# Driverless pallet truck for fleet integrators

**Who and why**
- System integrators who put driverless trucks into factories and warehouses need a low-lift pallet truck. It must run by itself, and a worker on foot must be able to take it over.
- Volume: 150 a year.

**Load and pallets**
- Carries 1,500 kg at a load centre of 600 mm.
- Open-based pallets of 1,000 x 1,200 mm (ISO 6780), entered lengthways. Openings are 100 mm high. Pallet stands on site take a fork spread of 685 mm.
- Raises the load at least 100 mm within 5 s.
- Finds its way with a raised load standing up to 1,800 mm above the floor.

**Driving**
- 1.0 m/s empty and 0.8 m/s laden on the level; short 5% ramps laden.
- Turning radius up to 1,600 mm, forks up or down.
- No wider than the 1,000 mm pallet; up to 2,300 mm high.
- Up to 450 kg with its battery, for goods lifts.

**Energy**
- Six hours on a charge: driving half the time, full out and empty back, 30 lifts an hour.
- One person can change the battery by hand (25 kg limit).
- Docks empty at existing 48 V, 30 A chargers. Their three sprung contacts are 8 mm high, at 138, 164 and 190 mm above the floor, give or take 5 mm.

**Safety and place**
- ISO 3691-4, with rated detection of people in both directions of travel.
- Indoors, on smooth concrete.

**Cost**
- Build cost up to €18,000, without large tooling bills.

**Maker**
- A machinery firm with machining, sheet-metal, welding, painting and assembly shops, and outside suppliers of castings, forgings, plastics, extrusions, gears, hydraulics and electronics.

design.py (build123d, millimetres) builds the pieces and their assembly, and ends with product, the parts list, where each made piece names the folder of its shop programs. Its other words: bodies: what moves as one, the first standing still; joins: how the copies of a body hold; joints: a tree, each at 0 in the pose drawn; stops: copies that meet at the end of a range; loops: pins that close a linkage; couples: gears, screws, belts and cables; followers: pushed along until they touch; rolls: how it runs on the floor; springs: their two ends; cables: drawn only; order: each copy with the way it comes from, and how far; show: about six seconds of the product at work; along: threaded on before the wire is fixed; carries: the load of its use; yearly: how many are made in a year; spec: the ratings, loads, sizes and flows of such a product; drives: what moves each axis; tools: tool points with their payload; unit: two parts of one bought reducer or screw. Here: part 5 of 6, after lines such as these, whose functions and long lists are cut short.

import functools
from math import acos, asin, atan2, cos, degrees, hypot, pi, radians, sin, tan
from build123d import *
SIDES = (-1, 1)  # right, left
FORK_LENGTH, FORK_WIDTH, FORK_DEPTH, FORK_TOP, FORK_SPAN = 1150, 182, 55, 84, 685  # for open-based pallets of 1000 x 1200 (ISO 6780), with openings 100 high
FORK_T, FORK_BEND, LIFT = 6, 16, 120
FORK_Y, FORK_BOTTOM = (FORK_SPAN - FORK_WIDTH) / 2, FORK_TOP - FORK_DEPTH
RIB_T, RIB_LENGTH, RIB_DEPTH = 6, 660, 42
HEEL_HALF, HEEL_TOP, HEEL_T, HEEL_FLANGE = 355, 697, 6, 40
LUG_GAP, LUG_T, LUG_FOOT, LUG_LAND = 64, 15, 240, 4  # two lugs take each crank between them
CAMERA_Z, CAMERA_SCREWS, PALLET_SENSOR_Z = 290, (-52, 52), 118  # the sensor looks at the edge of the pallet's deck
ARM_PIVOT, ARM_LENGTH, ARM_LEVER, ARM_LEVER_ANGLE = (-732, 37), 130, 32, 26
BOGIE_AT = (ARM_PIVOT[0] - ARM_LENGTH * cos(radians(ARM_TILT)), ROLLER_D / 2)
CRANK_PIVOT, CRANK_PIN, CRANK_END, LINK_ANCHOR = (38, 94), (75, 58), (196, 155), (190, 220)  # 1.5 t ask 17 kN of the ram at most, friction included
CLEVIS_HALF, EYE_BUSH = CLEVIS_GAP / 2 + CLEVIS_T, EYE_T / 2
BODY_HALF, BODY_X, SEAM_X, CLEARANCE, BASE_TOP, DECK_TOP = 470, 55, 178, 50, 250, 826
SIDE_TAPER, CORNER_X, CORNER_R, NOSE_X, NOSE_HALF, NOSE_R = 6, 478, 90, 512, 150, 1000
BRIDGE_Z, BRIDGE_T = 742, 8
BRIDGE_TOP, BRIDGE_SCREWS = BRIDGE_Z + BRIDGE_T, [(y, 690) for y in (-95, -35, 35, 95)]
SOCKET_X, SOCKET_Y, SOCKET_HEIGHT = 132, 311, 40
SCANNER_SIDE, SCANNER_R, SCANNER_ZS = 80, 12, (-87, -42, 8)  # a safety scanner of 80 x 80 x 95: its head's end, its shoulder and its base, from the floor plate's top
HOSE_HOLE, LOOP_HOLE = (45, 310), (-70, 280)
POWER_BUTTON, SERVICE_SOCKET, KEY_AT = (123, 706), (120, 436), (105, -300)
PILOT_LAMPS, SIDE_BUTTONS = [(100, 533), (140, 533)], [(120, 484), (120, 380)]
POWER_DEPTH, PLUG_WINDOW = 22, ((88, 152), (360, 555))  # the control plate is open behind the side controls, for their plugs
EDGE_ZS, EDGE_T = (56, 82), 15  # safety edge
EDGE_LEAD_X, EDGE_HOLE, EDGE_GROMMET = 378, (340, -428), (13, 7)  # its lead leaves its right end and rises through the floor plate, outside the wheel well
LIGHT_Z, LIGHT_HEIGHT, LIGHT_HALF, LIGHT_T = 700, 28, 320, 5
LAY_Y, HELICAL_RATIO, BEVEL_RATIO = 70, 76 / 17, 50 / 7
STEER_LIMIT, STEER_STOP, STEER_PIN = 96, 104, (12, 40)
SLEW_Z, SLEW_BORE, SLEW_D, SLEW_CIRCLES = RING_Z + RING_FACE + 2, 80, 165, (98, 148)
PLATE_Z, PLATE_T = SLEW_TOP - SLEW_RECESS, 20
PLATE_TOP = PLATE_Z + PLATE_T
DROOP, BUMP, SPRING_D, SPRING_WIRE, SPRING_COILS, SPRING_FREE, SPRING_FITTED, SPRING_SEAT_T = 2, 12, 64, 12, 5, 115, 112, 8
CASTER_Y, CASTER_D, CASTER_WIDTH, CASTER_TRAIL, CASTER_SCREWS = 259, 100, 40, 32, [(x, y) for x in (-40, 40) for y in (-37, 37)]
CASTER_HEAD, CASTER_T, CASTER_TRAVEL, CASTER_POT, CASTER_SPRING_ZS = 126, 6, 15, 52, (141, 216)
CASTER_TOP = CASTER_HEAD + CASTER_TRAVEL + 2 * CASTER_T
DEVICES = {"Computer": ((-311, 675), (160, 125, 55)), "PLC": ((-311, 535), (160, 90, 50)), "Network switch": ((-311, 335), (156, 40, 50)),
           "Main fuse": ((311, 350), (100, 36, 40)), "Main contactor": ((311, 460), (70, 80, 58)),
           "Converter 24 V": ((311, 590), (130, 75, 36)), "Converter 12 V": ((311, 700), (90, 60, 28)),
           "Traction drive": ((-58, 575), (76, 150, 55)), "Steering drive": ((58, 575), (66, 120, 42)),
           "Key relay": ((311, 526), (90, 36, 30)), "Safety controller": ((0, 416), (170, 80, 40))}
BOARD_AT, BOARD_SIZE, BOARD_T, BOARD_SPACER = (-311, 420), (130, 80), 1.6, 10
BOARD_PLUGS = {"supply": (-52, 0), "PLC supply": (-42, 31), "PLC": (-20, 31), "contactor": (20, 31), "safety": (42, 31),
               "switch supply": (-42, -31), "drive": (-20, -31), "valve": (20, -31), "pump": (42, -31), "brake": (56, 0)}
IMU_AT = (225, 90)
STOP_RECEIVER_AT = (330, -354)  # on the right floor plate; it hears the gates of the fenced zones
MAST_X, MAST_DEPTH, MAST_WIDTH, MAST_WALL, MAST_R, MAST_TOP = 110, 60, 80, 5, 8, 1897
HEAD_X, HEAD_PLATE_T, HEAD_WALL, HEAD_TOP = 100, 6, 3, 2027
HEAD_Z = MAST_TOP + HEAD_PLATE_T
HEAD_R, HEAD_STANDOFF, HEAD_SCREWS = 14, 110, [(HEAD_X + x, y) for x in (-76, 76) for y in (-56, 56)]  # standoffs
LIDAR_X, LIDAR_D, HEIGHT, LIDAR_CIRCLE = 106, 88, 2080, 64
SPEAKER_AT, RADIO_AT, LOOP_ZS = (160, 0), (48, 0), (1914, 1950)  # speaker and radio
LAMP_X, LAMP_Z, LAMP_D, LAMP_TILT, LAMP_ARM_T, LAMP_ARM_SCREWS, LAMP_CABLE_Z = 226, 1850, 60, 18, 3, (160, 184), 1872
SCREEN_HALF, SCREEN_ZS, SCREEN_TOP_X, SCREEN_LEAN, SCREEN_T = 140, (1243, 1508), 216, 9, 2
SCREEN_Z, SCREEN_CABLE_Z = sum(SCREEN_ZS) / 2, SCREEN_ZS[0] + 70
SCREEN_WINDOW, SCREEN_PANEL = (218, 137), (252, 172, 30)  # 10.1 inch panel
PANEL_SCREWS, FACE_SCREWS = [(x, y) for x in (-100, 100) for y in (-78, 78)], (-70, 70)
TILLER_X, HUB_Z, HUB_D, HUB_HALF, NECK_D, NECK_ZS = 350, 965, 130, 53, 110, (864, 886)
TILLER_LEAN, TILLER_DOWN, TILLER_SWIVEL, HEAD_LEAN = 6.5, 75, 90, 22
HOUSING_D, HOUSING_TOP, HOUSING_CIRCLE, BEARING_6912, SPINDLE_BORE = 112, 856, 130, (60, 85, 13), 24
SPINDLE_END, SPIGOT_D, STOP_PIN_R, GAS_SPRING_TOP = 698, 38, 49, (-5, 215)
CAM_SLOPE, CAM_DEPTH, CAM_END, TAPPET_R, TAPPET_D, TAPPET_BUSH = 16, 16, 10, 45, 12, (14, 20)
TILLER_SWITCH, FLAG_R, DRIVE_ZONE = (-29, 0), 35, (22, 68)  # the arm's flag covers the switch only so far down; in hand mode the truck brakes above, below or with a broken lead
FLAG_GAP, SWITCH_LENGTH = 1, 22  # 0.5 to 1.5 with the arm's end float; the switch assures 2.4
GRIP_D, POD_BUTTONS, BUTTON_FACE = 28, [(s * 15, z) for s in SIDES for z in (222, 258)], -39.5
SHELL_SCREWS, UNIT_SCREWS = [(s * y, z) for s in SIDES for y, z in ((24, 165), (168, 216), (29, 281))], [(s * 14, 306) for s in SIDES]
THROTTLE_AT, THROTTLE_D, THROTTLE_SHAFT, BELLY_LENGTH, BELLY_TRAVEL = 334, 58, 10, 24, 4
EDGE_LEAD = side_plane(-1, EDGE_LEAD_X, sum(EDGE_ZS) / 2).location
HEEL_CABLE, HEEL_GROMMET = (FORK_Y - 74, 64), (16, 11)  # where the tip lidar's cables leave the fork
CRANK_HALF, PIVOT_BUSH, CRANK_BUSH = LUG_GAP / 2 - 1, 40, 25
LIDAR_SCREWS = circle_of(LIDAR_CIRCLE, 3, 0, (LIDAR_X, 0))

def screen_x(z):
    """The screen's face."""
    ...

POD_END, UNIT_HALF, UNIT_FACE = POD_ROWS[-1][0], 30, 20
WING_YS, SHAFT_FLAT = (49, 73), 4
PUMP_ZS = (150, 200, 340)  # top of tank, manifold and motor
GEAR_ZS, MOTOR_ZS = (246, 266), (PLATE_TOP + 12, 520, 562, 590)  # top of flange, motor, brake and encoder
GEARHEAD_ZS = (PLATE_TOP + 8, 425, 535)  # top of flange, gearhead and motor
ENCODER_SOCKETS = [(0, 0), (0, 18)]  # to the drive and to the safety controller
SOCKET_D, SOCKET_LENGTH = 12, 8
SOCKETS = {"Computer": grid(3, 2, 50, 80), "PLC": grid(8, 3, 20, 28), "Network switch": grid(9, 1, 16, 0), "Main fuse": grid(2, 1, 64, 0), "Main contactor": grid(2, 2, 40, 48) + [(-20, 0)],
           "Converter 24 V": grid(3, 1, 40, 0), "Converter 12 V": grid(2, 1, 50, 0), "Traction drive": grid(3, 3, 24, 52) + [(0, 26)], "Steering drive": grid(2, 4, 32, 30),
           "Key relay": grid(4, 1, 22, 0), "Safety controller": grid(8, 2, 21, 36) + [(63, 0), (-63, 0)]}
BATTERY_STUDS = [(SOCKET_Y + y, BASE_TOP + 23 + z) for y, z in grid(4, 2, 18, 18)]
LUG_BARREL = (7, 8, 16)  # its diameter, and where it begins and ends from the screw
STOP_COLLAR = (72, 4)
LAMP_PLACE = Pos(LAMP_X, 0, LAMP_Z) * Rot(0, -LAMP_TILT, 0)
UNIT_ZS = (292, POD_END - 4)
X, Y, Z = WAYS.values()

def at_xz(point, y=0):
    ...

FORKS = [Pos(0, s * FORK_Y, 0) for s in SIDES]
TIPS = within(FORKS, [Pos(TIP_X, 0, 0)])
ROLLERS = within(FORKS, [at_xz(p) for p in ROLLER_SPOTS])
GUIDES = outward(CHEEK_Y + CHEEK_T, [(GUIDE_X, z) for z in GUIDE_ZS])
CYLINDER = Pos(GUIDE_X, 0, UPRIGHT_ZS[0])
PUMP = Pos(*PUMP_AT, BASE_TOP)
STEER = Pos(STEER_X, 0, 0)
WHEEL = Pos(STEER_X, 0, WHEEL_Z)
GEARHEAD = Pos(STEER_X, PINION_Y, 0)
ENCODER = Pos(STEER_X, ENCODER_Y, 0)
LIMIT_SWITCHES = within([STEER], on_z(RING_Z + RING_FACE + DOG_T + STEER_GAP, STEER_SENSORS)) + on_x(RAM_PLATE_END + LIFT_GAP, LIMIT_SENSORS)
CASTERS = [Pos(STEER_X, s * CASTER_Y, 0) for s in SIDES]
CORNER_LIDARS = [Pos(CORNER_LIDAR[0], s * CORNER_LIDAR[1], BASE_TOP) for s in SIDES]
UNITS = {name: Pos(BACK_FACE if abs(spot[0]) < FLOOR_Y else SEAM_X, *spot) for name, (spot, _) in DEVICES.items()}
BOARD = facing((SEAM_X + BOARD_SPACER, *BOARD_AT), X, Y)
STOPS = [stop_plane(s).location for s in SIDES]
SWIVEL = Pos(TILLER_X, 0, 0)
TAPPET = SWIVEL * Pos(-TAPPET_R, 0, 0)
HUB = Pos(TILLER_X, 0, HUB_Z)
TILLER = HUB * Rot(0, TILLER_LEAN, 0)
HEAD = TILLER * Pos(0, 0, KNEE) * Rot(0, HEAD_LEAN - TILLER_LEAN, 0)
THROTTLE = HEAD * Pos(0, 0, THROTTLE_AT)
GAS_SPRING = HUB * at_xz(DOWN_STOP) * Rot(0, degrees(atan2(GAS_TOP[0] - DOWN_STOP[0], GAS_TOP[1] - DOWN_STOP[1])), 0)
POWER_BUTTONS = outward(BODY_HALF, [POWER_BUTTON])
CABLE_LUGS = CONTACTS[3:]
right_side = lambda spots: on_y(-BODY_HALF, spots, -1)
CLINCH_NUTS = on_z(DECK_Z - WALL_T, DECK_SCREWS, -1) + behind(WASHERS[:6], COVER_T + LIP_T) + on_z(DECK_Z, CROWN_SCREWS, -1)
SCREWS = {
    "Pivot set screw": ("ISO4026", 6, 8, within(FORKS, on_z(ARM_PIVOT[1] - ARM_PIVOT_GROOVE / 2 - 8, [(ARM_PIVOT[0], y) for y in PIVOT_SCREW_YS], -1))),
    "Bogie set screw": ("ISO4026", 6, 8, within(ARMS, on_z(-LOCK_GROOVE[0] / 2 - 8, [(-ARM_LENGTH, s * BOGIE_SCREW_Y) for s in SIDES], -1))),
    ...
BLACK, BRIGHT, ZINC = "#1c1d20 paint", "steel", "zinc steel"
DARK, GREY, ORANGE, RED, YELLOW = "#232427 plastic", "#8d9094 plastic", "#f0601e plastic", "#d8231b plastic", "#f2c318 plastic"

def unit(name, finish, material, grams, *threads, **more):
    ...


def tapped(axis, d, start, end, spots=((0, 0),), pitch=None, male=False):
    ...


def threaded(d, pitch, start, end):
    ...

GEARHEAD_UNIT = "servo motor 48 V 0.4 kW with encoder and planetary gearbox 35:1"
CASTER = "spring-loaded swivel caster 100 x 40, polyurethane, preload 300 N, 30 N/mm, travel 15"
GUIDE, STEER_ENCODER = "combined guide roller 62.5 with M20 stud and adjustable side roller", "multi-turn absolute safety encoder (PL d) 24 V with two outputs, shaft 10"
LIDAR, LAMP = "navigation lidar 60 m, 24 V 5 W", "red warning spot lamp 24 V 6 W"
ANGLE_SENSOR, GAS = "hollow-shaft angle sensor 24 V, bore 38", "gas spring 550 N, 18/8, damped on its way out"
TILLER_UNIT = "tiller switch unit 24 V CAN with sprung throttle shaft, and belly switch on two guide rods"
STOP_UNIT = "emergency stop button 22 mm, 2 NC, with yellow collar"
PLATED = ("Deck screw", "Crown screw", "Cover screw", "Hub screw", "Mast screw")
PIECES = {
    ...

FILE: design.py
    "Gearhead case": unit(GEARHEAD_UNIT, "aluminium", "steel", 900),
    "Planet carrier": unit(GEARHEAD_UNIT, BRIGHT, "steel", 700),
    "Steering stator": unit(GEARHEAD_UNIT, BLACK, "steel", 1100),
    "Steering rotor": unit(GEARHEAD_UNIT, BRIGHT, "steel", 380),
    "Steering encoder": unit(STEER_ENCODER, "aluminium", "aluminium", 280),
    "Encoder shaft": unit(STEER_ENCODER, BRIGHT, "steel", 45),
    "Limit switch": unit("inductive switch M12, flush, extended range 4 mm, 24 V", "chrome", "brass", 30, threaded(12, 1, 0, 48)),
    "Pallet sensor": unit("photoelectric switch M12, 24 V", DARK, "brass", 25, threaded(12, 1, 0, 36)),
    "Tiller switch": unit("inductive switch M8, flush, extended range 3 mm, 24 V, normally open", "chrome", "brass", 10, threaded(8, 1, 0, SWITCH_LENGTH)),
    "Sensor nut": {"bought": "ISO4035 M12x1"},
    "Switch nut": {"bought": "ISO4035 M8x1"},
    "Caster plate": unit(CASTER, ZINC, "steel", 820),
    "Caster plunger": unit(CASTER, BRIGHT, "steel", 600),
    "Caster spring": unit(CASTER, BRIGHT, "spring steel", 115),  # wire 4.5, 10 coils, 85 free
    "Caster fork": unit(CASTER, ZINC, "steel", 720),
    "Caster wheel": unit(CASTER, "#c9c7bf plastic", "polyurethane", 900),
    "Battery": unit("lithium iron phosphate pack 48 V 50 Ah with protection board and thermistors", BLACK, "steel", 24000),
    "Battery socket": unit("blind-mate battery socket 120 A with CAN pins, tapered pins that float 1.5 mm", GREY, "PA6", 180),
    "Computer": unit("fanless x86 computer 12 V 30 W", "aluminium", "aluminium", 1300),
    "PLC": unit("vehicle PLC 24 V 8 W with CAN", DARK, "PA6", 600),
    "Network switch": unit("Ethernet switch, 8 ports with 24 V over the cable, 3 W", DARK, "steel", 380),
    "Main fuse": unit("slow fuse 63 A 80 V in its holder", DARK, "PA6", 160),
    "Main contactor": unit("contactor 100 A with mirror contact, coil 24 V 7 W", DARK, "PA6", 480),
    "Key relay": unit("DC relay 30 A 80 V, coil 48 V 2 W, in its holder", DARK, "PA6", 130),
    "Safety controller": unit("safety controller PL e, 24 V 6 W, with two-channel and 8k2 inputs, speed and angle monitor for two encoders, "
                              "eight tested outputs, contactor monitoring and reset", YELLOW, "PA6", 600),
    "Converter 24 V": unit("DC converter 48 V to 24 V 10 A", "aluminium", "aluminium", 520),
    "Converter 12 V": unit("DC converter 48 V to 12 V 10 A", "aluminium", "aluminium", 300),
    "Traction drive": unit("servo drive 48 V 25 A, 70 A peak, with safe torque off, low-side brake output and a key input that precharges the link", DARK, "aluminium", 750),
    "Steering drive": unit("servo drive 48 V 12 A, 35 A peak, with safe torque off", DARK, "aluminium", 400),
    "Board spacer": unit("hexagon spacer M3 x 10, male and female", "brass", "brass", 2, threaded(3, 0.5, 0, -5), tapped("z", 3, BOARD_SPACER, BOARD_SPACER - 7)),
    "Attitude sensor": unit("three-axis attitude sensor 24 V CAN", "aluminium", "aluminium", 70),
    "Stop receiver": unit("radio stop receiver PL d, 24 V 2 W, with two tested outputs", DARK, "PA6", 220),
    "Corner lidar": unit("safety laser scanner 80 x 80 x 95, PL d, protective field to 5 m, with two tested outputs (OSSD) and field set inputs, 24 V 6 W", DARK, "aluminium", 800),
    "Tip lidar": unit("flat obstacle lidar 8 m with a switching output, not safety rated, 24 V 2 W", DARK, "PC", 160),
    "Pallet camera": unit("3D camera 8 m IP65, 24 V 6 W", DARK, "aluminium", 260, tapped("x", 4, 0, 10, [(y, 0) for y in CAMERA_SCREWS])),
    "Large grommet": unit("grommet 36/31", "black rubber", "rubber EPDM", 4),
    "Heel grommet": unit("grommet 16/11", "black rubber", "rubber EPDM", 1.1),
    "Skirt grommet": unit("grommet 13/7", "black rubber", "rubber EPDM", 1.1),
    "Edge grommet": unit("grommet 13/7", "black rubber", "rubber EPDM", 1.3),
    "Mast grommet": unit("grommet 13/5", "black rubber", "rubber EPDM", 1.1),
    "Screen grommet": unit("grommet 24/20", "black rubber", "rubber EPDM", 1.5),
    "Beam grommet": unit("grommet 44/38", "black rubber", "rubber EPDM", 7),
    "Head grommet": unit("grommet 44/38", "black rubber", "rubber EPDM", 5),
    "Washer": {"bought": "ISO7089 M6"},
    "Contact washer": {"bought": "ISO7089 M5"},

    "Contact sleeve": unit("spacer sleeve 5.3/8 x 8", "brass", "brass", 2),
    "Cable lug": unit("ring lug DIN 46234 5-6", ZINC, "copper", 2),
    "Clinch nut": {"bought": "CLINCH M6"},
    "Face nut": {"bought": "CLINCH M4"},
    "Safety edge": unit("self-adhesive safety edge 26 x 15 with 8k2 end resistor, 24 V", "black rubber", "rubber EPDM", 380),
    "Light strip": unit("self-adhesive LED strip in silicone, green, 24 V 8 W", "#27e3a0 plastic", "silicone", 95),
    "Stop collar": unit(STOP_UNIT, YELLOW, "PC", 14),
    "Stop button": unit(STOP_UNIT, RED, "PC", 45, threaded(22, 1, -STOP_COLLAR[1], -24)),
    "Power button": unit("short lit push button 22 mm with moulded lead, 24 V", RED, "PC", 35, threaded(22, 1, 0, -20)),
    "Legend plate": unit("self-adhesive legend plate 40 x 16", YELLOW, "PC", 1),
    "Service socket": unit("capped Ethernet panel socket 22 mm", DARK, "PA6", 25, threaded(22, 1, 0, -20)),
    "Side button": unit("push button 16 mm, 24 V", "chrome", "stainless steel", 18, threaded(16, 1, 0, -16)),
    "Pilot lamp": unit("LED pilot lamp 8 mm, 24 V", "chrome", "brass", 6, threaded(8, 1, 0, -12)),
    "Key switch": unit("key selector switch 22 mm, off - hand - automatic, with a supply contact and two positively opening mode contacts", "chrome", "zinc", 70, threaded(22, 1, 0, -20)),
    **{f"Panel nut {d}": unit(f"panel nut M{d} x {pitch}", ZINC, "brass", grams, tapped("z", d, 0, height, pitch=pitch))
       for d, pitch, height, grams in ((22, 1, 6, 12), (16, 1, 3, 3), (12, 0.75, 3, 1.4), (8, 1, 4, 2.4))},
    "Head insert": {"bought": "INSERT M5x8"},
    "Head standoff": unit("hexagon spacer M5 x 110, male and female", ZINC, "steel", 47, threaded(5, 0.8, 0, -7), tapped("z", 5, HEAD_STANDOFF, HEAD_STANDOFF - 11)),
    "Lidar base": unit(LIDAR, "#b9bcc0 paint", "aluminium", 220, tapped("z", 4, 0, 9, [(x - LIDAR_X, y) for x, y in LIDAR_SCREWS])),
    "Lidar window": unit(LIDAR, "#15171c plastic", "PC", 170),
    "Lidar cap": unit(LIDAR, "#86b4dc plastic", "PC", 30),
    "Speaker": unit("voice alarm 24 V 5 W", DARK, "ABS", 210),
    "Radio": unit("Wi-Fi client 24 V 4 W", DARK, "aluminium", 240),
    "Lamp foot": unit(LAMP, DARK, "aluminium", 30, tapped("z", 6, MAST_TOP - LAMP_ARM_T, MAST_TOP - LAMP_ARM_T - 12, [(LAMP_X, 0)])),
    "Lamp body": unit(LAMP, "#5a1512 paint", "aluminium", 170),
    "Lamp lens": unit(LAMP, "#ff4a30 plastic", "PC", 12),
    "Touch screen": unit("touch screen 10.1 inch, 12 V 10 W", "#d5d9dc plastic", "glass", 1100, tapped("z", 4, -SCREEN_T, -SCREEN_T - 11, PANEL_SCREWS)),
    "Spindle inner ring": unit("ball bearing 6912-2RS, 60 x 85 x 13", BRIGHT, "steel", 85),
    "Spindle outer ring": unit("ball bearing 6912-2RS, 60 x 85 x 13", BRIGHT, "steel", 115),
    "Swivel stop": unit("hardened dowel ISO 8734 8 x 24", BRIGHT, "bearing steel 100Cr6", 9.4),
    "Steering stop": unit("hardened dowel ISO 8734 12 x 40", BRIGHT, "bearing steel 100Cr6", 35),
    "Tiller stop": unit("hardened dowel ISO 8734 10 x 70", BRIGHT, "bearing steel 100Cr6", 43),
    "Gas spring pin": {"bought": "ISO2338 8x50"},
    "Angle sensor": unit(ANGLE_SENSOR, DARK, "aluminium", 240),
    "Angle rotor": unit(ANGLE_SENSOR, "aluminium", "aluminium", 90, tapped("x", 4, SPIGOT_D / 2, SPIGOT_D / 2 + 8, [(0, SPINDLE_END + 8)])),
    "Gas spring rod": unit(GAS, "chrome", "steel", 90),  # both eyes are drawn with the spacers that centre them on their pins
    "Gas spring barrel": unit(GAS, BLACK, "steel", 130),
    "Tiller unit": unit(TILLER_UNIT, DARK, "PA6", 190, tapped("x", 5, UNIT_FACE, UNIT_FACE - 12, UNIT_SCREWS)),
    "Throttle shaft": unit(TILLER_UNIT, BRIGHT, "steel", 70, *(tapped("y", 4, s * (WING_YS[1] - 8), s * (WING_YS[1] - 19)) for s in SIDES)),
    "Belly plunger": unit(TILLER_UNIT, BRIGHT, "steel", 83),
    "Tiller button": unit("sealed push button 12 mm, 24 V", ORANGE, "PA6", 6, threaded(12, 0.75, 0, -14)),
    **{name: {"bought": f"{standard} {'M' * (standard != 'TAPPING')}{d}x{length}", **({"finish": ZINC} if name in PLATED else {})} for name, (standard, d, length, _) in SCREWS.items()},
}


# ---------------------------------------------------------------- bodies and joints

def some(name, *numbers):
    return [f"{name}-{k}" for k in numbers]


def every(name, count=None):
    return some(name, *range(1, (count or len(SCREWS[name][3])) + 1))


def one(*names):
    return [f"{name}-1" for name in names]


def share(name, k, count):
    """The copies that belong to the k-th of several like groups."""
    return some(name, *range(k * count + 1, (k + 1) * count + 1))


def pin_set(number):
    return [f"{name}-{number}" for name in ("Link pin", "Pin shim", "Pin circlip")]


HANDS = ("right", "left")
BODIES = {
    "frame": one("Skirt"),
    "forks": [*every("Fork", 2), *every("Fork tip", 2), *every("Fork rib", 4), *every("Pivot boss", 4), *every("Guide cheek", 2), *every("Crank lug", 4),
              *every("Guide stud", 4), *every("Guide nut", 4), *every("Arm pivot", 2), *every("Tip lidar", 2), *every("Pivot set screw"), *every("Shaft shim", 2), *every("Shaft circlip", 2), *every("Lug spacer", 2),
              *every("Tip lidar screw"), *every("Camera screw"), *every("Heel grommet", 2), "Sensor nut-5",
              *one("Heel plate", "Heel beam", "Ram plate", "Ram", "Ram seat", "Ram screw", "Long shaft", "Pallet camera", "Pallet sensor")],
    **{f"guide roller {k}": some("Guide roller", k) for k in range(1, 5)},
    **{name: members for k, hand in enumerate(HANDS) for name, members in {
        f"{hand} crank": [*share("Crank tube", k, 1), *share("Crank plate", k, 2), *share("Crank bush", k, 2), *pin_set(4 * k + 2), *pin_set(4 * k + 3)],
        f"{hand} link": [*share("Link", k, 1), *share("Eye bush", 2 * k + 1, 4)],
        f"{hand} rod": [*(f"{name}-{k + 1}" for name in ("Push rod", "Rod eye", "Rod end", "Lock nut")), *share("Eye bush", 2 * k, 4)],
        f"{hand} arm": [*share("Roller arm", k, 1), *share("Pivot bush", k, 2), *share("Bogie pin", k, 2), *share("Bogie set screw", k, 2), *pin_set(4 * k + 1)],
        f"{hand} bogie": [*share("Bogie plate", k, 2), *share("Bogie bush", k, 2), *share("Roller axle", k, 2), *share("Roller spacer", k, 2), *share("Roller inner ring", k, 4), *share("Roller shim", k, 4), *share("Axle circlip", k, 4)],
        f"{hand} caster plunger": share("Caster plunger", k, 1),
        f"{hand} caster": share("Caster fork", k, 1),
        f"{hand} caster wheel": share("Caster wheel", k, 1)}.items()},
    **{f"roller {k + 1}": [*share("Roller hub", k, 1), *share("Roller tyre", k, 1), *share("Roller outer ring", k, 2)] for k in range(4)},
    "drive plate": [*one("Drive plate", "Slewing outer ring", "Traction motor case", "Traction stator", "Traction brake", "Traction encoder", "Gearhead case",
                         "Steering stator", "Steering encoder"), *every("Sleeve", 2), *every("Post bush", 4), *every("Bump tube", 2), *every("Spring seat", 2), *every("Motor bearing", 2),
                    *some("Limit switch", 1, 2), *some("Sensor nut", 1, 2), *every("Steering stop", 2), *every("Outer ring screw"), *every("Motor screw"), *every("Gearhead screw"), *every("Encoder screw")],
    "turntable": [*one("Gear case", "Slewing inner ring", "Ring gear", "Axle seal", "Steering dog"), *every("Dog screw"), *every("Input bearing", 2), *every("Lay bearing", 2),
                  *every("Taper bearing", 2), *every("Ring gear screw"), *every("Inner ring screw")],
    "drive wheel": [*one("Wheel axle", "Wheel hub", "Drive tyre"), *every("Wheel screw")],
    "lay shaft": one("Lay shaft"),
    "traction rotor": one("Traction rotor", "Input coupling", "Input pinion"),
    "steering pinion": one("Planet carrier", "Steering pinion", "Pinion set screw"),
    "steering rotor": one("Steering rotor"),
    "encoder gear": one("Encoder shaft", "Encoder gear", "Encoder set screw"),
    "tiller foot": [*one("Tiller spindle", "Spindle circlip", "Angle rotor", "Angle set screw", "Hinge pin", "Tiller switch", "Switch nut", "Right hub cover", "Left hub cover"),
                    *every("Spindle inner ring", 2), *some("Swivel stop", 1, 2), *every("Tiller cheek", 2), *every("Tiller stop", 2), *every("Hub screw"), "Tappet bush-1"],
    "tappet": one("Tappet"),
    "tiller": [*one("Right arm half", "Left arm half", "Tiller hub", "Tiller spur", "Tiller tongue", "Gas spring pin", "Lower head shell", "Upper head shell", "Tiller unit"), *every("Tiller bush", 2),
               *every("Tiller button", 4), *every("Panel nut 12", 4), *every("Tongue screw"), *every("Tiller unit screw"), *every("Shell screw")],
    "gas spring rod": one("Gas spring rod"),
    "gas spring barrel": one("Gas spring barrel"),
    "throttle": [*one("Throttle shaft"), *every("Throttle wing", 2), *every("Wing screw")],
    "belly button": one("Belly plunger", "Belly cap"),
    "battery": one("Battery"),
}


def joined(kind, first, *others):
    return [[first, other, kind] for group in others for other in ([group] if isinstance(group, str) else group)]


# Welds are MIG fillets. Bushes, bearings, dowels and clinch nuts are pressed. Safety edges, light strip, legend and data plates are stuck on with adhesive tape.
JOINS = [
    *joined("weld", "Skirt-1", "Right floor-1", "Left floor-1", every("Base closer", 2), "Right wall-1", "Left wall-1"),
    *joined("weld", "Back plate-1", "Cylinder seat-1", every("Frame rib", 2)),
    *joined("press", "Back plate-1", every("Upright dowel", 4)),
    *joined("weld", "Cylinder seat-1", every("Frame rib", 2)),
    *joined("weld", "Cable guard-1", every("Frame rib", 2)),
    *joined("weld", "Left wall-1", "Battery guide-1"),
    *joined("weld", "Battery well-1", "Battery guide-2"),
    *(join for k, (floor, wall, plate) in enumerate((("Right floor-1", "Right wall-1", "Control plate-1"), ("Left floor-1", "Left wall-1", "Battery well-1"))) for join in (
        *joined("weld", floor, share("Frame rib", k, 1), share("Base closer", k, 1), share("Link lug", k, 2), share("Caster bracket", k, 1), wall),
        *joined("weld", wall, share("Cover lip", k, 1), plate),
        *joined("weld", f"Upright-{k + 1}", share("Upright lug", k, 2)),
        *joined("press", wall, share("Clinch nut", k, 2)),
        *joined("press", f"Cover lip-{k + 1}", some("Clinch nut", *range(3 * k + 5, 3 * k + 8))),
        *joined("weld", f"Fork-{k + 1}", "Heel plate-1", share("Fork tip", k, 1), share("Fork rib", k, 2), share("Pivot boss", k, 2), share("Crank lug", k, 2)),
        *joined("weld", f"Lug spacer-{k + 1}", "Heel plate-1", share("Crank lug", k, 2)),
        *joined("weld", f"Crank tube-{k + 1}", share("Crank plate", k, 2)),
        *joined("press", f"Crank tube-{k + 1}", share("Crank bush", k, 2)),
        *joined("weld", f"Push rod-{k + 1}", share("Rod eye", k, 1)),
        *joined("press", f"Rod eye-{k + 1}", share("Eye bush", 4 * k, 2)),
        *joined("press", f"Rod end-{k + 1}", share("Eye bush", 4 * k + 1, 2)),
        *joined("press", f"Link-{k + 1}", share("Eye bush", 2 * k + 1, 4)),
        *joined("press", f"Roller arm-{k + 1}", share("Pivot bush", k, 2)),
        *joined("press", f"Sleeve-{k + 1}", some("Post bush", 2 * k + 1, 2 * k + 2)),
        *joined("weld", f"Bump tube-{k + 1}", share("Spring seat", k, 1)),
        *joined("rests", f"Sleeve-{k + 1}", share("Bump tube", k, 1)),
        *joined("glue", f"{HANDS[k].title()} wall-1", share("Legend plate", k, 1)))),
    *joined("weld", "Heel plate-1", "Heel beam-1", "Ram plate-1", every("Guide cheek", 2), every("Crank lug", 4)),
    *joined("weld", "Heel beam-1", every("Guide cheek", 2), some("Crank lug", 2, 3)),
    *joined("weld", "Ram plate-1", every("Guide cheek", 2)),
    *([f"Bogie plate-{k}", f"Bogie bush-{k}", "press"] for k in range(1, 5)),
    *(join for k in range(4) for join in (*joined("press", f"Roller hub-{k + 1}", share("Roller outer ring", k, 2)), *joined("weld", f"Crank lug-{k + 1}", share("Fork rib", k, 1)))),
    *joined("weld", "Drive plate-1", every("Sleeve", 2)),
    *joined("press", "Drive plate-1", every("Steering stop", 2)),
    *joined("weld", "Mast-1", "Mast foot-1", "Head plate-1"),
    *joined("press", "Deck-1", some("Clinch nut", 11, 12)),
    *joined("press", "Screen face-1", every("Face nut", 4)),
    *joined("press", "Sensor head-1", every("Head insert", 4)),  # melted in with a hot tip
    *joined("glue", "Skirt-1", "Safety edge-1", "Data plate-1"),
    *joined("glue", "Cover-1", "Light strip-1"),
    *joined("press", "Tiller housing-1", every("Spindle outer ring", 2), "Swivel stop-3"),
    *joined("press", "Tiller spindle-1", every("Spindle inner ring", 2), some("Swivel stop", 1, 2), "Tappet bush-1"),
    *joined("weld", "Tiller spindle-1", every("Tiller cheek", 2)),
    *(join for cheek in every("Tiller cheek", 2) for join in joined("press", cheek, every("Tiller stop", 2))),
    *joined("press", "Tiller cheek-2", "Hinge pin-1"),
    *joined("weld", "Right arm half-1", "Left arm half-1"),
    *(join for half in one("Right arm half", "Left arm half") for join in joined("weld", half, "Tiller hub-1", "Tiller tongue-1") + joined("press", half, "Gas spring pin-1")),
    *joined("weld", "Tiller hub-1", "Tiller spur-1"),
    *joined("press", "Tiller hub-1", every("Tiller bush", 2)),
    *joined("glue", "Belly plunger-1", "Belly cap-1"),
]


def spot(place, *point):
    """Where a point of a placed piece lies."""
    return [round(v, 3) for v in (place * Pos(*point)).position]


def way(place, axis=Z):
    return [round(v, 5) for v in (place * Pos(axis)).position - place.position]


def joint(kind, moves, on, place, axis, span=None, name=None, **more):
    return {"name": name or moves, "type": kind, "on": on, "moves": moves, "at": spot(place), "axis": way(place, axis), **({"range": list(span)} if span else {}), **more}


def pin(first, second, place):
    return {"between": [first, second], "at": spot(place), "axis": list(Y)}


JOINTS = [
    joint("slide", "forks", "frame", CYLINDER, Z, (0, LIFT), "lift"),
    *(joint("hinge", f"guide roller {k + 1}", "forks", place, Z) for k, place in enumerate(GUIDES)),
    *(j for hand, fork, caster in zip(HANDS, FORKS, CASTERS) for j in (
        joint("hinge", f"{hand} crank", "forks", fork * at_xz(CRANK_PIVOT), Y),
        joint("hinge", f"{hand} link", "frame", fork * at_xz(LINK_ANCHOR), Y),
        joint("hinge", f"{hand} rod", f"{hand} crank", fork * at_xz(CRANK_PIN), Y),
        joint("hinge", f"{hand} arm", "forks", fork * at_xz(ARM_PIVOT), Y),
        joint("hinge", f"{hand} bogie", f"{hand} arm", fork * at_xz(BOGIE_AT), Y, after={"lift": LIFT}),  # no stops: the floor keeps it level while its arm swings 62 degrees
        joint("slide", f"{hand} caster plunger", "frame", caster * Pos(0, 0, CASTER_TOP), Z, (0, CASTER_TRAVEL)),
        joint("hinge", f"{hand} caster", f"{hand} caster plunger", caster * Pos(0, 0, CASTER_HEAD - 7), Z),
        joint("hinge", f"{hand} caster wheel", f"{hand} caster", caster * Pos(-CASTER_TRAIL, 0, CASTER_D / 2), Y))),
    *(joint("hinge", f"roller {k + 1}", f"{HANDS[k // 2]} bogie", place, Y) for k, place in enumerate(ROLLERS)),
    joint("slide", "drive plate", "frame", STEER * Pos(0, 0, PLATE_Z), Z, (-DROOP, BUMP), "suspension"),  # the wheel droops into a hollow of the floor
    joint("hinge", "turntable", "drive plate", STEER * Pos(0, 0, SLEW_Z), Z, (-STEER_STOP, STEER_STOP), "steering"),
    joint("hinge", "drive wheel", "turntable", WHEEL, Y, name="traction"),
    joint("hinge", "lay shaft", "turntable", STEER * Pos(0, LAY_Y, GEAR_ZS[0]), Z),
    joint("hinge", "traction rotor", "turntable", STEER * Pos(0, 0, PLATE_Z), Z),
    joint("hinge", "steering pinion", "drive plate", GEARHEAD * Pos(0, 0, PLATE_Z), Z),
    joint("hinge", "steering rotor", "drive plate", GEARHEAD * Pos(0, 0, GEARHEAD_ZS[1]), Z),
    joint("hinge", "encoder gear", "drive plate", ENCODER * Pos(0, 0, PLATE_Z), Z),
    joint("hinge", "tiller foot", "frame", SWIVEL * Pos(0, 0, HOUSING_TOP), Z, (-TILLER_SWIVEL, TILLER_SWIVEL), "tiller swivel", holds_by="hand", after={"tiller pitch": 17}),  # as far as the tappet holds it down at full lock
    joint("slide", "tappet", "tiller foot", TAPPET * Pos(0, 0, sum(NECK_ZS) / 2), Z, (0, round(TAPPET_R * tan(radians(CAM_SLOPE))))),
    joint("hinge", "tiller", "tiller foot", HUB, Y, (0, TILLER_DOWN), "tiller pitch", holds_by=one("Gas spring rod", "Gas spring barrel")),
    joint("hinge", "gas spring rod", "tiller foot", GAS_SPRING, Y),
    joint("slide", "gas spring barrel", "gas spring rod", GAS_SPRING, Z, name="gas spring"),
    joint("hinge", "throttle", "tiller", THROTTLE, Y, (-35, 35), holds_by=one("Tiller unit", "Throttle shaft")),
    joint("slide", "belly button", "tiller", HEAD * Pos(0, 0, POD_END), -Z, (0, BELLY_TRAVEL), holds_by=one("Tiller unit", "Belly plunger")),
    joint("slide", "battery", "frame", Pos(SOCKET_X, SOCKET_Y, BASE_TOP), Z, (0, DECK_TOP - BASE_TOP + 10), loose=True),
]



PLUS, MINUS, SIGNAL, NETWORK, MOTOR, SAFETY = "red rubber", "black rubber", "grey rubber", "green rubber", "orange rubber", "yellow rubber"
SCREEN_BACK_X = screen_x(SCREEN_CABLE_Z) - (SCREEN_T + SCREEN_PANEL[2]) / cos(radians(SCREEN_LEAN))


def cable(d, finish, *run):
    """A cable with bends of 3.2 diameters' radius. Its run lists points, moves such as "x260 z700" that each go on to a new
    coordinate, and the name of the body that carries what follows."""
    body, corners = "frame", []
    for item in run:
        if not isinstance(item, str):
            corners.append((body, Vector(*item)))
        elif item in BODIES:
            body = item
        else:
            for move in item.split():
                corners.append((body, Vector(*(float(move[1:]) if axis == move[0] else now for axis, now in zip("xyz", corners[-1][1])))))
    legs = [b[1] - a[1] for a, b in zip(corners, corners[1:])]
    through = [(*corners[0], legs[0])]
    for (body, corner), before, after in zip(corners[1:], legs, legs[1:]):
        back = min(3.2 * d * tan(radians(before.get_angle(after) / 2)), before.length - 0.2 if len(through) == 1 else (corner - through[-1][1]).length - 0.2, after.length - 0.2)
        through += [(body, corner - before.normalized() * back, before), (body, corner + after.normalized() * back, after)] if back > 0.1 else [(body, corner, before)]
    through.append((*corners[-1], legs[-1]))
    return {"d": d, "finish": finish, "through": [[body, [round(v, 2) for v in point], [round(v, 3) for v in heading.normalized()]] for body, point, heading in through]}


def socket(name, number):
    return spot(UNITS[name], DEVICES[name][1][2] + SOCKET_LENGTH, *SOCKETS[name][number - 1])


def stud(number):
    return (SEAM_X + SOCKET_LENGTH, *BATTERY_STUDS[number - 1])


def plug(name):
    return spot(BOARD, *BOARD_PLUGS[name], BOARD_T)


def lug(number):
    return spot(CABLE_LUGS[number - 1], -LUG_BARREL[2], 0, LUG_BARREL[0] / 2)


def from_tip(k, z, y_up, z_up):
    """A tip lidar's lead, in the fork's inner corner past the roller arm, and on to the heel's grommet."""
    inward, y = -SIDES[k], FORK_Y - HEEL_CABLE[0]
    run = [(-1040, y, z), (-990, y, z), (-950, y_up, z_up), (-RIB_LENGTH, y_up, z_up), (-60, y, z + 18)]
    return ["forks", spot(TIPS[k], -12, inward * 20, z), *(spot(FORKS[k], x, inward * aside, height) for x, aside, height in run)]


def lead(place, *depths):
    """Points on the axis behind a panel part."""
    return [spot(place, 0, 0, -depth) for depth in depths]


CABLES = [
    cable(10, MINUS, spot(CYLINDER, 0, HOSE_HOLE[0], 70), "z310 x198 y240 z425 x302", spot(PUMP, -30, -62, PUMP_ZS[0] + 25)),  # hydraulic hose, 250 bar
    cable(7, PLUS, stud(4), "x250 y292 z350 y343", socket("Main fuse", 2)),
    cable(7, PLUS, socket("Main fuse", 1), "x270 y338 z436 y291", socket("Main contactor", 3)),
    cable(7, PLUS, socket("Main contactor", 1), "x268 z572 y-34 z523", socket("Traction drive", 9)),
    cable(7, PLUS, socket("Main contactor", 2), "x280 z608 y276 x389 y325", spot(PUMP, 57, -10, PUMP_ZS[2] - 10)),  # pump
    cable(7, MINUS, stud(1), "x272 z523 y-58", socket("Traction drive", 8)),
    cable(7, MINUS, stud(3), "x242 z624 y370 x332 y319", spot(PUMP, 0, -16, PUMP_ZS[2] + 10)),  # pump
    cable(11, MOTOR, "drive plate", spot(STEER, -62, -38, MOTOR_ZS[1] - 50), "frame", "y-155 z596 y-82 z523", socket("Traction drive", 7)),  # traction motor, 4 x 4 mm2
    cable(7, MOTOR, "drive plate", spot(GEARHEAD, 0, 12, GEARHEAD_ZS[2] + 10), "z606 x236 z560", "frame", "y42", socket("Steering drive", 5)),  # steering motor, 4 x 1.5 mm2
    cable(7, MINUS, socket("Traction drive", 6), "x250 z528 y42 z590", socket("Steering drive", 3)),  # 48 V; two cores of 10 mm2 drawn as one
    # The charging cables rise behind the guard, run along its top, and lie on the left floor plate.
    cable(6, PLUS, lug(3), "y0 x485 z267 y248", (212, 248, 253.5), (212, 284, 264), stud(5)),  # charging plus
    cable(6, MINUS, lug(1), "y0 x485 y45 z255 y255", (220, 255, 253.5), (220, 302, 264), stud(6)),  # charging minus
    cable(4, SIGNAL, lug(2), "y0 x484 y27 z261 y261", (227, 261, 252.5), (227, 320, 264), stud(7)),  # charging pilot
    cable(6, MINUS, stud(8), "x238 y384 z526 y344", socket("Key relay", 4)),  # 48 V, 2 x 1.5 mm2
    cable(6, MINUS, socket("Key relay", 2), "x256 y390 z590 y351", socket("Converter 24 V", 3)),  # 48 V, 2 x 1.5 mm2
    cable(3, SIGNAL, (KEY_AT[0], KEY_AT[1] - 4, DECK_TOP - 45), "z770 x228 z802 y322 z526", socket("Key relay", 3)),  # key switch
    cable(4, MINUS, socket("Key relay", 1), "x246 z601 y-58", socket("Traction drive", 10)),  # key input and precharge
    cable(6, MINUS, socket("Converter 24 V", 2), "x256 y350 z700 y286", socket("Converter 12 V", 1)),  # 48 V, 2 x 1.5 mm2
    cable(6, MINUS, socket("Converter 24 V", 1), "x244 y112 z420 y-363", plug("supply")),  # 24 V, 2 x 1.5 mm2
    cable(6, MINUS, socket("Converter 12 V", 2), "x238 z644 y-261 x278 z715", socket("Computer", 3)),  # 12 V, 2 x 1.5 mm2
    cable(5, MINUS, plug("PLC supply"), "x256 y-396 z507 y-361", socket("PLC", 18)),
    cable(4, MINUS, plug("switch supply"), "x262 y-386 z335 y-359", socket("Network switch", 2)),
    cable(4, SIGNAL, plug("PLC"), "x254 y-304 z507 y-341", socket("PLC", 19)),
    cable(4, SIGNAL, plug("contactor"), "x258 z406 y331 z436", socket("Main contactor", 4)),  # coil
    cable(4, SIGNAL, socket("Traction drive", 3), "x240 z592 y42 z620", socket("Steering drive", 1)),  # CAN and safe torque off
    cable(4, SIGNAL, "drive plate", spot(STEER, -50, 0, MOTOR_ZS[2] - 20), "x224", "frame", "z420 y-255", plug("brake")),  # brake's coil
    cable(4, SIGNAL, plug("drive"), "x230 y-304 x284 z575 y-58", socket("Traction drive", 5)),  # its low side
    cable(5, NETWORK, "drive plate", spot(STEER, 0, 0, MOTOR_ZS[3]), "z627 y-58", "frame", socket("Traction drive", 2)),  # traction encoder
    cable(5, NETWORK, "drive plate", spot(GEARHEAD, 0, -12, GEARHEAD_ZS[2] + 10), "z598 x260", "frame", "y42 z530", socket("Steering drive", 7)),  # steering motor's encoder
    cable(5, NETWORK, "drive plate", spot(ENCODER, 0, 0, PLATE_TOP + 60), "z530 y74", "frame", socket("Steering drive", 8)),  # absolute encoder
    cable(5, SAFETY, "drive plate", spot(STEER, 0, 16, MOTOR_ZS[3]), "z618 y50 x284", "frame", "z398 y10.5", socket("Safety controller", 13)),  # safe speed
    cable(5, SAFETY, "drive plate", spot(ENCODER, *ENCODER_SOCKETS[1], PLATE_TOP + 60), "z434", "frame", "x268 y31.5 z398", socket("Safety controller", 14)),  # safe steering angle
    cable(4, SIGNAL, "drive plate", spot(LIMIT_SWITCHES[0], 0, 0, 48), "z560 y74", "frame", socket("Steering drive", 6)),  # steering limit
    cable(4, SIGNAL, "drive plate", spot(LIMIT_SWITCHES[1], 0, 0, 48), "z380 y100", "frame", "z590 y74", socket("Steering drive", 4)),  # steering limit
    # The leads from the forks turn as soon as they have passed the back plate, and are tied along it.
    cable(5, NETWORK, *from_tip(0, 48, 78, 71), "x26 y-28 x64 z278 y-63 z215", "frame", "z120 x132 z280 x181 z335 y-208 x256 y-247", socket("Network switch", 9)),  # right tip lidar
    cable(5, NETWORK, *from_tip(1, 48, 78, 71), "x26 y-20 x64 z286 y-69 z215", "frame", "z120 x132 z280 x181 z313 y-215 x262", (262, -263, 335), socket("Network switch", 8)),  # left tip lidar
    cable(3, SAFETY, *from_tip(0, 43, 81, 66), "x26 y-36 x64 z270 y-58 z215", "frame", "z120 x132 z280 x175 z364", (224, -52.5, 364), "z398", socket("Safety controller", 10)),  # right tip lidar's output
    cable(3, SAFETY, *from_tip(1, 43, 81, 66), "x26 y-12 x64 z294 y-73.5 z215", "frame", "z120 x132 z280 x174 z364 x224 z398", socket("Safety controller", 9)),  # left tip lidar's output
    cable(5, NETWORK, "forks", (HEEL_T + 14, -62, CAMERA_Z), "y-82.5 x64 z215", "frame", "z120 x132 z280 x180 y-279 x254 z335", socket("Network switch", 7)),  # pallet camera
    cable(4, SIGNAL, "forks", (36.5, 0, PALLET_SENSOR_Z), "x64 z302 y-77.5 z215", "frame", "z120 x132 z280 x186 y-200 x250 z507 y-241", socket("PLC", 24)),  # pallet sensor
    cable(5, NETWORK, spot(CORNER_LIDARS[0], 15, 0, SCANNER_ZS[2]), "z335 y-408 x254 y-375", socket("Network switch", 1)),  # corner lidar
    cable(5, NETWORK, spot(CORNER_LIDARS[1], 15, 0, SCANNER_ZS[2]), "z382 y-295 z335", socket("Network switch", 6)),  # corner lidar
    cable(5, NETWORK, (LIDAR_X, 0, HEAD_TOP - 14), "z778 x268 y-311 z335", socket("Network switch", 5)),  # top lidar
    cable(5, NETWORK, (RADIO_AT[0] + 28, -8, HEAD_Z + 40), "x99 z768 x260 y-327 z335", socket("Network switch", 4)),  # radio
    cable(4, SIGNAL, (SPEAKER_AT[0] - 24, 9, HEAD_Z + 40), "x110 z786 x250 y-241 z563", socket("PLC", 8)),  # speaker
    cable(4, MINUS, spot(LAMP_PLACE, -LAMP_D / 2 + 2, 0, 6), (178, 0, 1841), (160, 0, LAMP_CABLE_Z), "x120 z794 x196 y-218 z563 x254 y-261", socket("PLC", 7)),  # lamp
    cable(6, MINUS, (SCREEN_BACK_X, -6, SCREEN_CABLE_Z), "x113 z786 x204 y-186 z635 x262 y-261", socket("Computer", 6)),  # screen: 12 V, video and touch
    cable(4, MINUS, (RADIO_AT[0] - 28, 0, LOOP_ZS[0]), "x-16 z1950", (RADIO_AT[0] - 28, 0, LOOP_ZS[1])),  # antenna lead
    cable(5, MINUS, "tiller", spot(HEAD, -10, 0, UNIT_ZS[0]), spot(HEAD, -10, 0, 40), spot(TILLER, -17.5, 14, GAS_SPRING_TOP[1] + 10), spot(TILLER, -22, 14, 90), "tiller foot", spot(HUB, -6, 14, 26), spot(HUB, -34, 14, -8), spot(HUB, 3, 0, -58), "z800", "frame", "z674 x270 y-241 z535", socket("PLC", 16)),  # tiller unit
    cable(4, SIGNAL, (TILLER_X - 40, 0, BRIDGE_Z - 16), "x256 y-281 z563", socket("PLC", 6)),  # angle sensor
    cable(4, SIGNAL, (IMU_AT[0] + 20, IMU_AT[1], BRIDGE_TOP + 12), "x260 y-311 z715", socket("Computer", 2)),  # attitude sensor
    cable(5, NETWORK, socket("Computer", 5), "x268 y-376 z335 y-343", socket("Network switch", 3)),
    cable(4, SIGNAL, socket("Computer", 4), "x256 z563", socket("PLC", 2)),  # CAN
    cable(4, SIGNAL, socket("PLC", 23), "x256 y-188 z627 y-82", socket("Traction drive", 1)),  # CAN
    cable(4, SIGNAL, stud(2), "x230 z414 y-281 x270 z507", socket("PLC", 22)),  # battery CAN
    cable(4, SAFETY, plug("safety"), "x226 z478 y-73.5 z434", socket("Safety controller", 1)),  # 24 V, both relays' coils and their feedback
    cable(4, SAFETY, socket("Safety controller", 3), "x244 y-110 z575 y-82", socket("Traction drive", 4)),  # safe torque off
    cable(4, SIGNAL, socket("Safety controller", 2), "x236 y-254 x266 z535 y-281", socket("PLC", 14)),  # enable and state
    cable(4, SAFETY, socket("Main contactor", 5), "x262 y73.5 z434", socket("Safety controller", 8)),  # mirror contact
    cable(5, SAFETY, spot(CORNER_LIDARS[0], -15, 0, SCANNER_ZS[2]), "z398 x228 y-31.5", socket("Safety controller", 11)),  # right scanner's outputs and field set
    cable(5, SAFETY, spot(CORNER_LIDARS[1], -15, 0, SCANNER_ZS[2]), "z276 y274 x290 z398 y73.5", socket("Safety controller", 16)),  # left scanner's outputs and field set
    cable(4, SAFETY, *lead(EDGE_LEAD, 0, 20), (*EDGE_HOLE, sum(EDGE_ZS) / 2), "z266 x238 y-178 z398 y-10.5", socket("Safety controller", 12)),  # safety edge
    cable(4, SAFETY, *lead(STOPS[0], 44, 62), "z744 x276 z434 y-10.5", socket("Safety controller", 4)),
    cable(3, SAFETY, (STOP_RECEIVER_AT[0] - 30, STOP_RECEIVER_AT[1], BASE_TOP + 22), "x244 y-130 z355 x221 y-63 z416", socket("Safety controller", 18)),  # stop receiver
    cable(4, SAFETY, *lead(STOPS[1], 44, 62), "z736 x224 y52.5 z434", socket("Safety controller", 7)),
    cable(3, SAFETY, "tiller foot", spot(HUB, TILLER_SWITCH[0] + 4, 42.5, TILLER_SWITCH[1]), "x340 z904 y0 z800", "frame", "z684 x224 y31.5 z434", socket("Safety controller", 6)),  # tiller switch
    cable(3, SAFETY, (KEY_AT[0], KEY_AT[1] + 4, DECK_TOP - 45), "z770 x240 z658 y63 x220 z416", socket("Safety controller", 17)),  # the key's two mode contacts
    cable(3, SIGNAL, *lead(POWER_BUTTONS[0], POWER_DEPTH), "y-434 x224 z586 y10.5 z434", socket("Safety controller", 5)),  # start and reset
    cable(3, SIGNAL, *lead(POWER_BUTTONS[1], POWER_DEPTH), "y434 x234 z568 y52.5 z398", socket("Safety controller", 15)),  # start and reset
    cable(4, SIGNAL, spot(PUMP, 57, 12, PUMP_ZS[2] - 10), "z614 x278 z389 y-269", plug("pump")),  # pump contactor's coil
    cable(4, SIGNAL, spot(PUMP, 92, -18, PUMP_ZS[0] + 25), "x458 y174 x238 y-291 z389", plug("valve")),  # lowering valve
    cable(4, SIGNAL, spot(LIMIT_SWITCHES[2], 0, 0, 48), "x220 y-204 z535 x286 y-301", socket("PLC", 13)),  # lift down
    cable(4, SIGNAL, spot(LIMIT_SWITCHES[3], 0, 0, 48), "x256 y-266 z563 y-301", socket("PLC", 5)),  # lift up
    cable(4, SIGNAL, (NOSE_X, 0, LIGHT_Z), "x380 y-321 z563", socket("PLC", 4)),  # light strip
    cable(3, SIGNAL, *lead(right_side(PILOT_LAMPS)[0], 22), "y-431 x248 z556 y-381 z535", socket("PLC", 9)),
    cable(3, SIGNAL, *lead(right_side(PILOT_LAMPS)[1], 22), "y-437 x248 y-381 z507", socket("PLC", 17)),
    cable(3, SIGNAL, *lead(right_side(SIDE_BUTTONS)[0], 26), "y-432 x252 z535 y-361", socket("PLC", 10)),

    cable(3, SIGNAL, *lead(right_side(SIDE_BUTTONS)[1], 26), "y-432 x248 z438 y-321 z507", socket("PLC", 20)),
    cable(4, NETWORK, *lead(right_side([SERVICE_SOCKET])[0], 26), "y-390 z772 x256 y-361 z715", socket("Computer", 1)),  # service socket
    *(cable(2, SIGNAL, "tiller", *(spot(HEAD, x, y, z) for x, z in ((BUTTON_FACE + 20, along), (depth, along), (depth, UNIT_ZS[0]))))
      for (y, along), depth in zip(POD_BUTTONS, (0, -8, 0, -8))),  # tiller buttons
]


# ---------------------------------------------------------------- order of assembly

def put(names, side=None, travel=0):
    """One step. side: where it comes from."""
    step = {"put": names if isinstance(names, list) else [names]}
    return {**step, "from": list(side), "travel": travel} if side else step


def led(names, *moves):
    """One step with several straight moves, from its place outward."""
    return {"put": names if isinstance(names, list) else [names], "path": [list(move) for move in moves]}


def axially(name, places, travel, numbers=None):
    """Steps for copies that each go in along their own axis."""
    sides = {}
    for k in numbers or range(1, len(places) + 1):
        sides.setdefault(tuple(way(places[k - 1])), []).append(f"{name}-{k}")
    return [put(names, side, travel) for side, names in sides.items()]


def drive(name, *numbers, travel=None):
    return axially(name, SCREWS[name][3], travel or SCREWS[name][2] + 2, numbers)


def both(name, k, travel):
    """The k-th pair of copies, from the right and from the left."""
    return [put(f"{name}-{2 * k + 1}", -Y, travel), put(f"{name}-{2 * k + 2}", Y, travel)]


def group(name, *steps):
    return {"group": name, "steps": list(steps)}


def pinned(number, *moves):
    """A link pin from outboard, its shims and its circlip."""
    out = Y if number > 4 else -Y
    return [led(f"Link pin-{number}", out * (2 * CLEVIS_HALF + 7), *moves), put(f"Pin shim-{number}", -out, 6), put(f"Pin circlip-{number}", -out, 4)]


def fork_linkage(k):
    """Rollers, bogie, arm, rod, crank and link of one fork, built on the bench."""
    hand = HANDS[k]
    bearing = lambda n: [f"Roller outer ring-{n}", f"Roller inner ring-{n}"]
    rollers = [group(f"roller {r + 1}", put(share("Roller hub", r, 1) + share("Roller tyre", r, 1)),
                     put(bearing(2 * r + 1), -Y, 20), put(f"Roller spacer-{r + 1}", Y, 90), put(bearing(2 * r + 2), Y, 20),
                     put(f"Roller axle-{r + 1}", Y, 120), *both("Roller shim", r, 15)) for r in (2 * k, 2 * k + 1)]
    return [
        *rollers,
        group(f"{hand} bogie side", put(f"Bogie plate-{2 * k + 2}"), put(f"Bogie bush-{2 * k + 2}", Y, 15)),
        group(f"{hand} bogie", put(f"Bogie plate-{2 * k + 1}"), put(f"Bogie bush-{2 * k + 1}", -Y, 15),
              put(f"@roller {2 * k + 1}", Y, 20), put(f"@roller {2 * k + 2}", Y, 20), put(f"@{hand} bogie side", Y, 20),
              *both("Axle circlip", 2 * k, 4), *both("Axle circlip", 2 * k + 1, 4)),
        group(f"{hand} rod end", put(f"Rod end-{k + 1}"), *both("Eye bush", 4 * k + 1, EYE_BUSH + 5), put(f"Lock nut-{k + 1}", -X, 55)),
        group(f"{hand} rod", put(f"Push rod-{k + 1}"), put(f"Rod eye-{k + 1}", -X, 20), *both("Eye bush", 4 * k, EYE_BUSH + 5), put(f"@{hand} rod end", X, 45)),
        group(f"{hand} arm", put(f"Roller arm-{k + 1}"), *both("Pivot bush", k, PIVOT_BUSH + 5), put(f"@{hand} bogie", -Z, 90), *both("Bogie pin", k, 32),
              *drive("Bogie set screw", 2 * k + 1, 2 * k + 2), put(f"@{hand} rod", X, 60), *pinned(4 * k + 1)),
        group(f"{hand} crank", put(f"Crank tube-{k + 1}"), *both("Crank plate", k, 20), *both("Crank bush", k, CRANK_BUSH + 5)),
        group(f"{hand} link", put(f"Link-{k + 1}"), *both("Eye bush", 4 * k + 2, EYE_BUSH + 5), *both("Eye bush", 4 * k + 3, EYE_BUSH + 5))]


def through_wall(name, nut, number, nut_number, side):
    """A panel part from outside, and its nut from between the wall and the plate behind it."""
    return [put(f"{name}-{number}", side, 35), led(f"Panel nut {nut}-{nut_number}", side * -28, X * 120)]


ORDER = [
    # The drive frame is welded. Each floor plate first takes its link lugs, which are reamed in line from its open inner edge.
    *(group(f"{hand} floor", put(f"{hand.title()} floor-1"), put(share("Link lug", k, 2), -Z, 20)) for k, hand in enumerate(HANDS)),
    put("Skirt-1"), put("@right floor", Z, 60), put("@left floor", Z, 60), put(every("Base closer", 2), -X, 20),
    put(every("Caster bracket", 2), -Z, 200),
    group("backbone", put("Back plate-1"), put("Cylinder seat-1", -X, 20), *both("Frame rib", 0, 20), put("Cable guard-1", X, 20)), put("@backbone", -X, 460),
    group("right side", put("Right wall-1"), put("Cover lip-1", Y, 20), *axially("Clinch nut", CLINCH_NUTS, 5, (1, 2, 5, 6, 7)), put("Control plate-1", X, 130)), put("@right side", Z, 20),
    group("well", put("Battery well-1"), put("Battery guide-2", -X, 20)),
    group("left side", put("Left wall-1"), put("Battery guide-1", X, 20), put("Cover lip-2", -Y, 20), *axially("Clinch nut", CLINCH_NUTS, 5, (3, 4, 8, 9, 10)),
          put("@well", X, 130)), put("@left side", Z, 20),

    # The fork frame is welded from the inside outward, so that nothing has to enter a gap of its own width: the cheeks are laid against the ram plate,
    # and the ribs against the lugs, which are welded to the fork along their inner faces. Then it takes its linkage and sensors.
    *fork_linkage(0), *fork_linkage(1),
    *(group(f"{hand} fork", put(f"Fork-{k + 1}"), put(share("Pivot boss", k, 2), -Z, 60), put(f"Fork tip-{k + 1}", -X, 20))
      for k, hand in enumerate(HANDS)),
    group("heel beam", put("Heel beam-1"), *(step for name, numbers in (("Crank lug", (2, 3)), ("Lug spacer", (1, 2)), ("Crank lug", (1, 4)))
                                             for step in (put(f"{name}-{numbers[0]}", -Y, 20), put(f"{name}-{numbers[1]}", Y, 20)))),
    group("fork frame", put("Heel plate-1"), put("@heel beam", X, LUG_FOOT + 20), put("Ram plate-1", X, 150),
          *(led(f"Guide cheek-{k}", Y * 10 * side, X * 160) for k, side in enumerate(SIDES, 1)),
          put("@right fork", -X, LUG_FOOT + 20), put("@left fork", -X, LUG_FOOT + 20),
          *(led(f"Fork rib-{k}", Y * 10 * side, Z * -60) for k, side in enumerate(2 * SIDES, 1)),
          put("@right crank", X, 100), put("@left crank", X, 100), put("Long shaft-1", -Y, 2 * HEEL_HALF), *both("Shaft shim", 0, 7), *both("Shaft circlip", 0, 5),
          put("@right arm", -Z, 100), put("@left arm", -Z, 100), put("Arm pivot-1", -Y, FORK_WIDTH + 5), put("Arm pivot-2", Y, FORK_WIDTH + 5), *drive("Pivot set screw"),
          *pinned(2), *pinned(6),
          *(step for k, side in ((0, -Y), (1, Y)) for step in (put(share("Guide stud", k, 2) + share("Guide roller", k, 2), side, 30), put(share("Guide nut", k, 2), -side, 15))),
          put(every("Tip lidar", 2), -Z, 50), *drive("Tip lidar screw"), put("Pallet camera-1", X, 150), *drive("Camera screw"), put("Pallet sensor-1", X, 150), put("Sensor nut-5", X, 150),
          put(every("Heel grommet", 2), X, 30)),

    # The drive unit is built on the bench.
    group("drive plate", put("Drive plate-1"), put(every("Sleeve", 2), Z, 100), put(some("Post bush", 1, 3), -Z, 35), put(some("Post bush", 2, 4), Z, 35), put(every("Steering stop", 2), Z, 45),
          put(one("Steering encoder", "Encoder shaft"), Z, 60), *drive("Encoder screw"), put("Encoder gear-1", -Z, 28), *drive("Encoder set screw")),
    group("steering gear", put(one("Gearhead case", "Planet carrier", "Steering stator", "Steering rotor"))),
    group("drive unit", put([*one("Gear case", "Input pinion", "Input coupling", "Lay shaft", "Wheel axle", "Axle seal"), *every("Input bearing", 2), *every("Lay bearing", 2), *every("Taper bearing", 2)]),
          put(one("Wheel hub", "Drive tyre"), -Y, 80), *drive("Wheel screw"), put("Ring gear-1", Z, 50), *drive("Ring gear screw"), put("Steering dog-1", Z, 20), *drive("Dog screw"),
          put(one("Slewing inner ring", "Slewing outer ring"), Z, 30), *drive("Inner ring screw"), put("@drive plate", Z, 50), *drive("Outer ring screw"),
          put([*one("Traction motor case", "Traction stator", "Traction rotor", "Traction brake", "Traction encoder"), *every("Motor bearing", 2)], Z, 60), *drive("Motor screw"),
          put("@steering gear", Z, 70), *drive("Gearhead screw"), put("Steering pinion-1", -Z, 45), *drive("Pinion set screw"),
          put(some("Limit switch", 1, 2), Z, 40), put(some("Sensor nut", 1, 2), Z, 20)),

    # The two frames are joined.
    put(one("Cylinder barrel", "Ram"), -X, 100), *drive("Cylinder screw"), put(some("Limit switch", 3, 4), X, 20), put(some("Sensor nut", 3, 4), X, 45),
    put(every("Large grommet", 2), X, 20),
    *(group(f"{hand} upright", put(f"Upright-{k + 1}"), put(share("Upright lug", k, 2), Y * SIDES[k], 20)) for k, hand in enumerate(HANDS)),
    put("Ram seat-1", Z, 20), put("@fork frame", -X, 300), put("@right upright", Z, 760), put("@left upright", Z, 760),
    put(every("Upright dowel", 4), X, 25), *drive("Upright screw"), *drive("Ram screw"),
    put("@right link", -Z, 240), put("@left link", -Z, 240), *(step for number in (4, 8, 3, 7) for step in pinned(number, Z * -240)),

    # Drive and electrics
    put("Safety controller-1", X, 60), *drive("Controller screw"),
    put("@drive unit", Z, 760), put(every("Guide post", 2), Z, 500),
    *(group(f"{hand} bump tube", put(f"Bump tube-{k}"), put(f"Spring seat-{k}", Z, 120)) for k, hand in enumerate(HANDS, 1)),
    put("@right bump tube", Z, 300), put("@left bump tube", Z, 300), put(every("Suspension spring", 2), Z, 300),
    led("Battery socket-1", X * -35, Z * 600), *drive("Socket screw"),
    *(put(f"{name}-1", X, 60 if "drive" not in name else 20) for name in DEVICES if name != "Safety controller"), *drive("Unit screw", travel=75),
    put(every("Board spacer", 6), X, 10), put("Relay board-1", X, 20), *drive("Board screw"),
    put(one("Pump tank", "Pump manifold", "Pump motor"), Z, 30), *drive("Pump screw"), put(every("Corner lidar", 2), Z, 95), *drive("Corner lidar screw"),
    put("Stop receiver-1", Z, 50), *drive("Stop receiver screw"),
    *through_wall("Power button", 22, 1, 3, -Y), *through_wall("Power button", 22, 2, 4, Y), *through_wall("Service socket", 22, 1, 5, -Y),
    *(step for k in (1, 2) for step in through_wall("Side button", 16, k, k, -Y) + through_wall("Pilot lamp", 8, k, k, -Y)),
    *both("Legend plate", 0, 10), put("Data plate-1", -Y, 20), put("Safety edge-1", X, 200),
    group("charger", put("Charging block-1"), put(every("Charging strip", 3), X, 10), put(every("Contact sleeve", 6), -X, 50), put(every("Cable lug", 3), -X, 40),
          put(every("Contact washer", 6), -X, 40), *drive("Charging strip screw", travel=55)), put(every("Skirt grommet", 3), X, 20), put("Edge grommet-1", Z, 20),
    put("@charger", X, 20), put(some("Washer", 7, 8, 9, 10), X, 30), *drive("Charging block screw"),

    # Bridge with the tiller's foot
    group("tiller spindle", put("Tiller spindle-1"), put(every("Tiller cheek", 2), Z, 20), put(some("Swivel stop", 1, 2), -Z, 20), put("Tappet bush-1", Z, 25)),
    group("tiller foot", put("Tiller housing-1"), put("Swivel stop-3", Z, 20),
          put(["Spindle outer ring-1", "Spindle inner ring-1"], -Z, 20), put(["Spindle outer ring-2", "Spindle inner ring-2"], Z, 45),
          put("@tiller spindle", Z, 170), put("Spindle circlip-1", -Z, 60), put("Tappet-1", Z, 60)),
    group("bridge", put("Bridge-1"), put("@tiller foot", Z, 60), *drive("Housing screw"), put(one("Angle sensor", "Angle rotor"), -Z, 50), *drive("Angle sensor screw"),
          *drive("Angle set screw"), put("Attitude sensor-1", Z, 10), *drive("Attitude sensor screw")),
    # The posts' own screws draw the springs down their last 3 mm, while the sleeves hold the posts true.
    put("@bridge", Z, 100), *drive("Post foot screw"), *drive("Post head screw"), *drive("Bridge screw"),
    *(put([f"Caster {part}-{k}" for part in ("plate", "plunger", "spring", "fork", "wheel")], -Z, 180) for k in (1, 2)), *drive("Caster screw"),
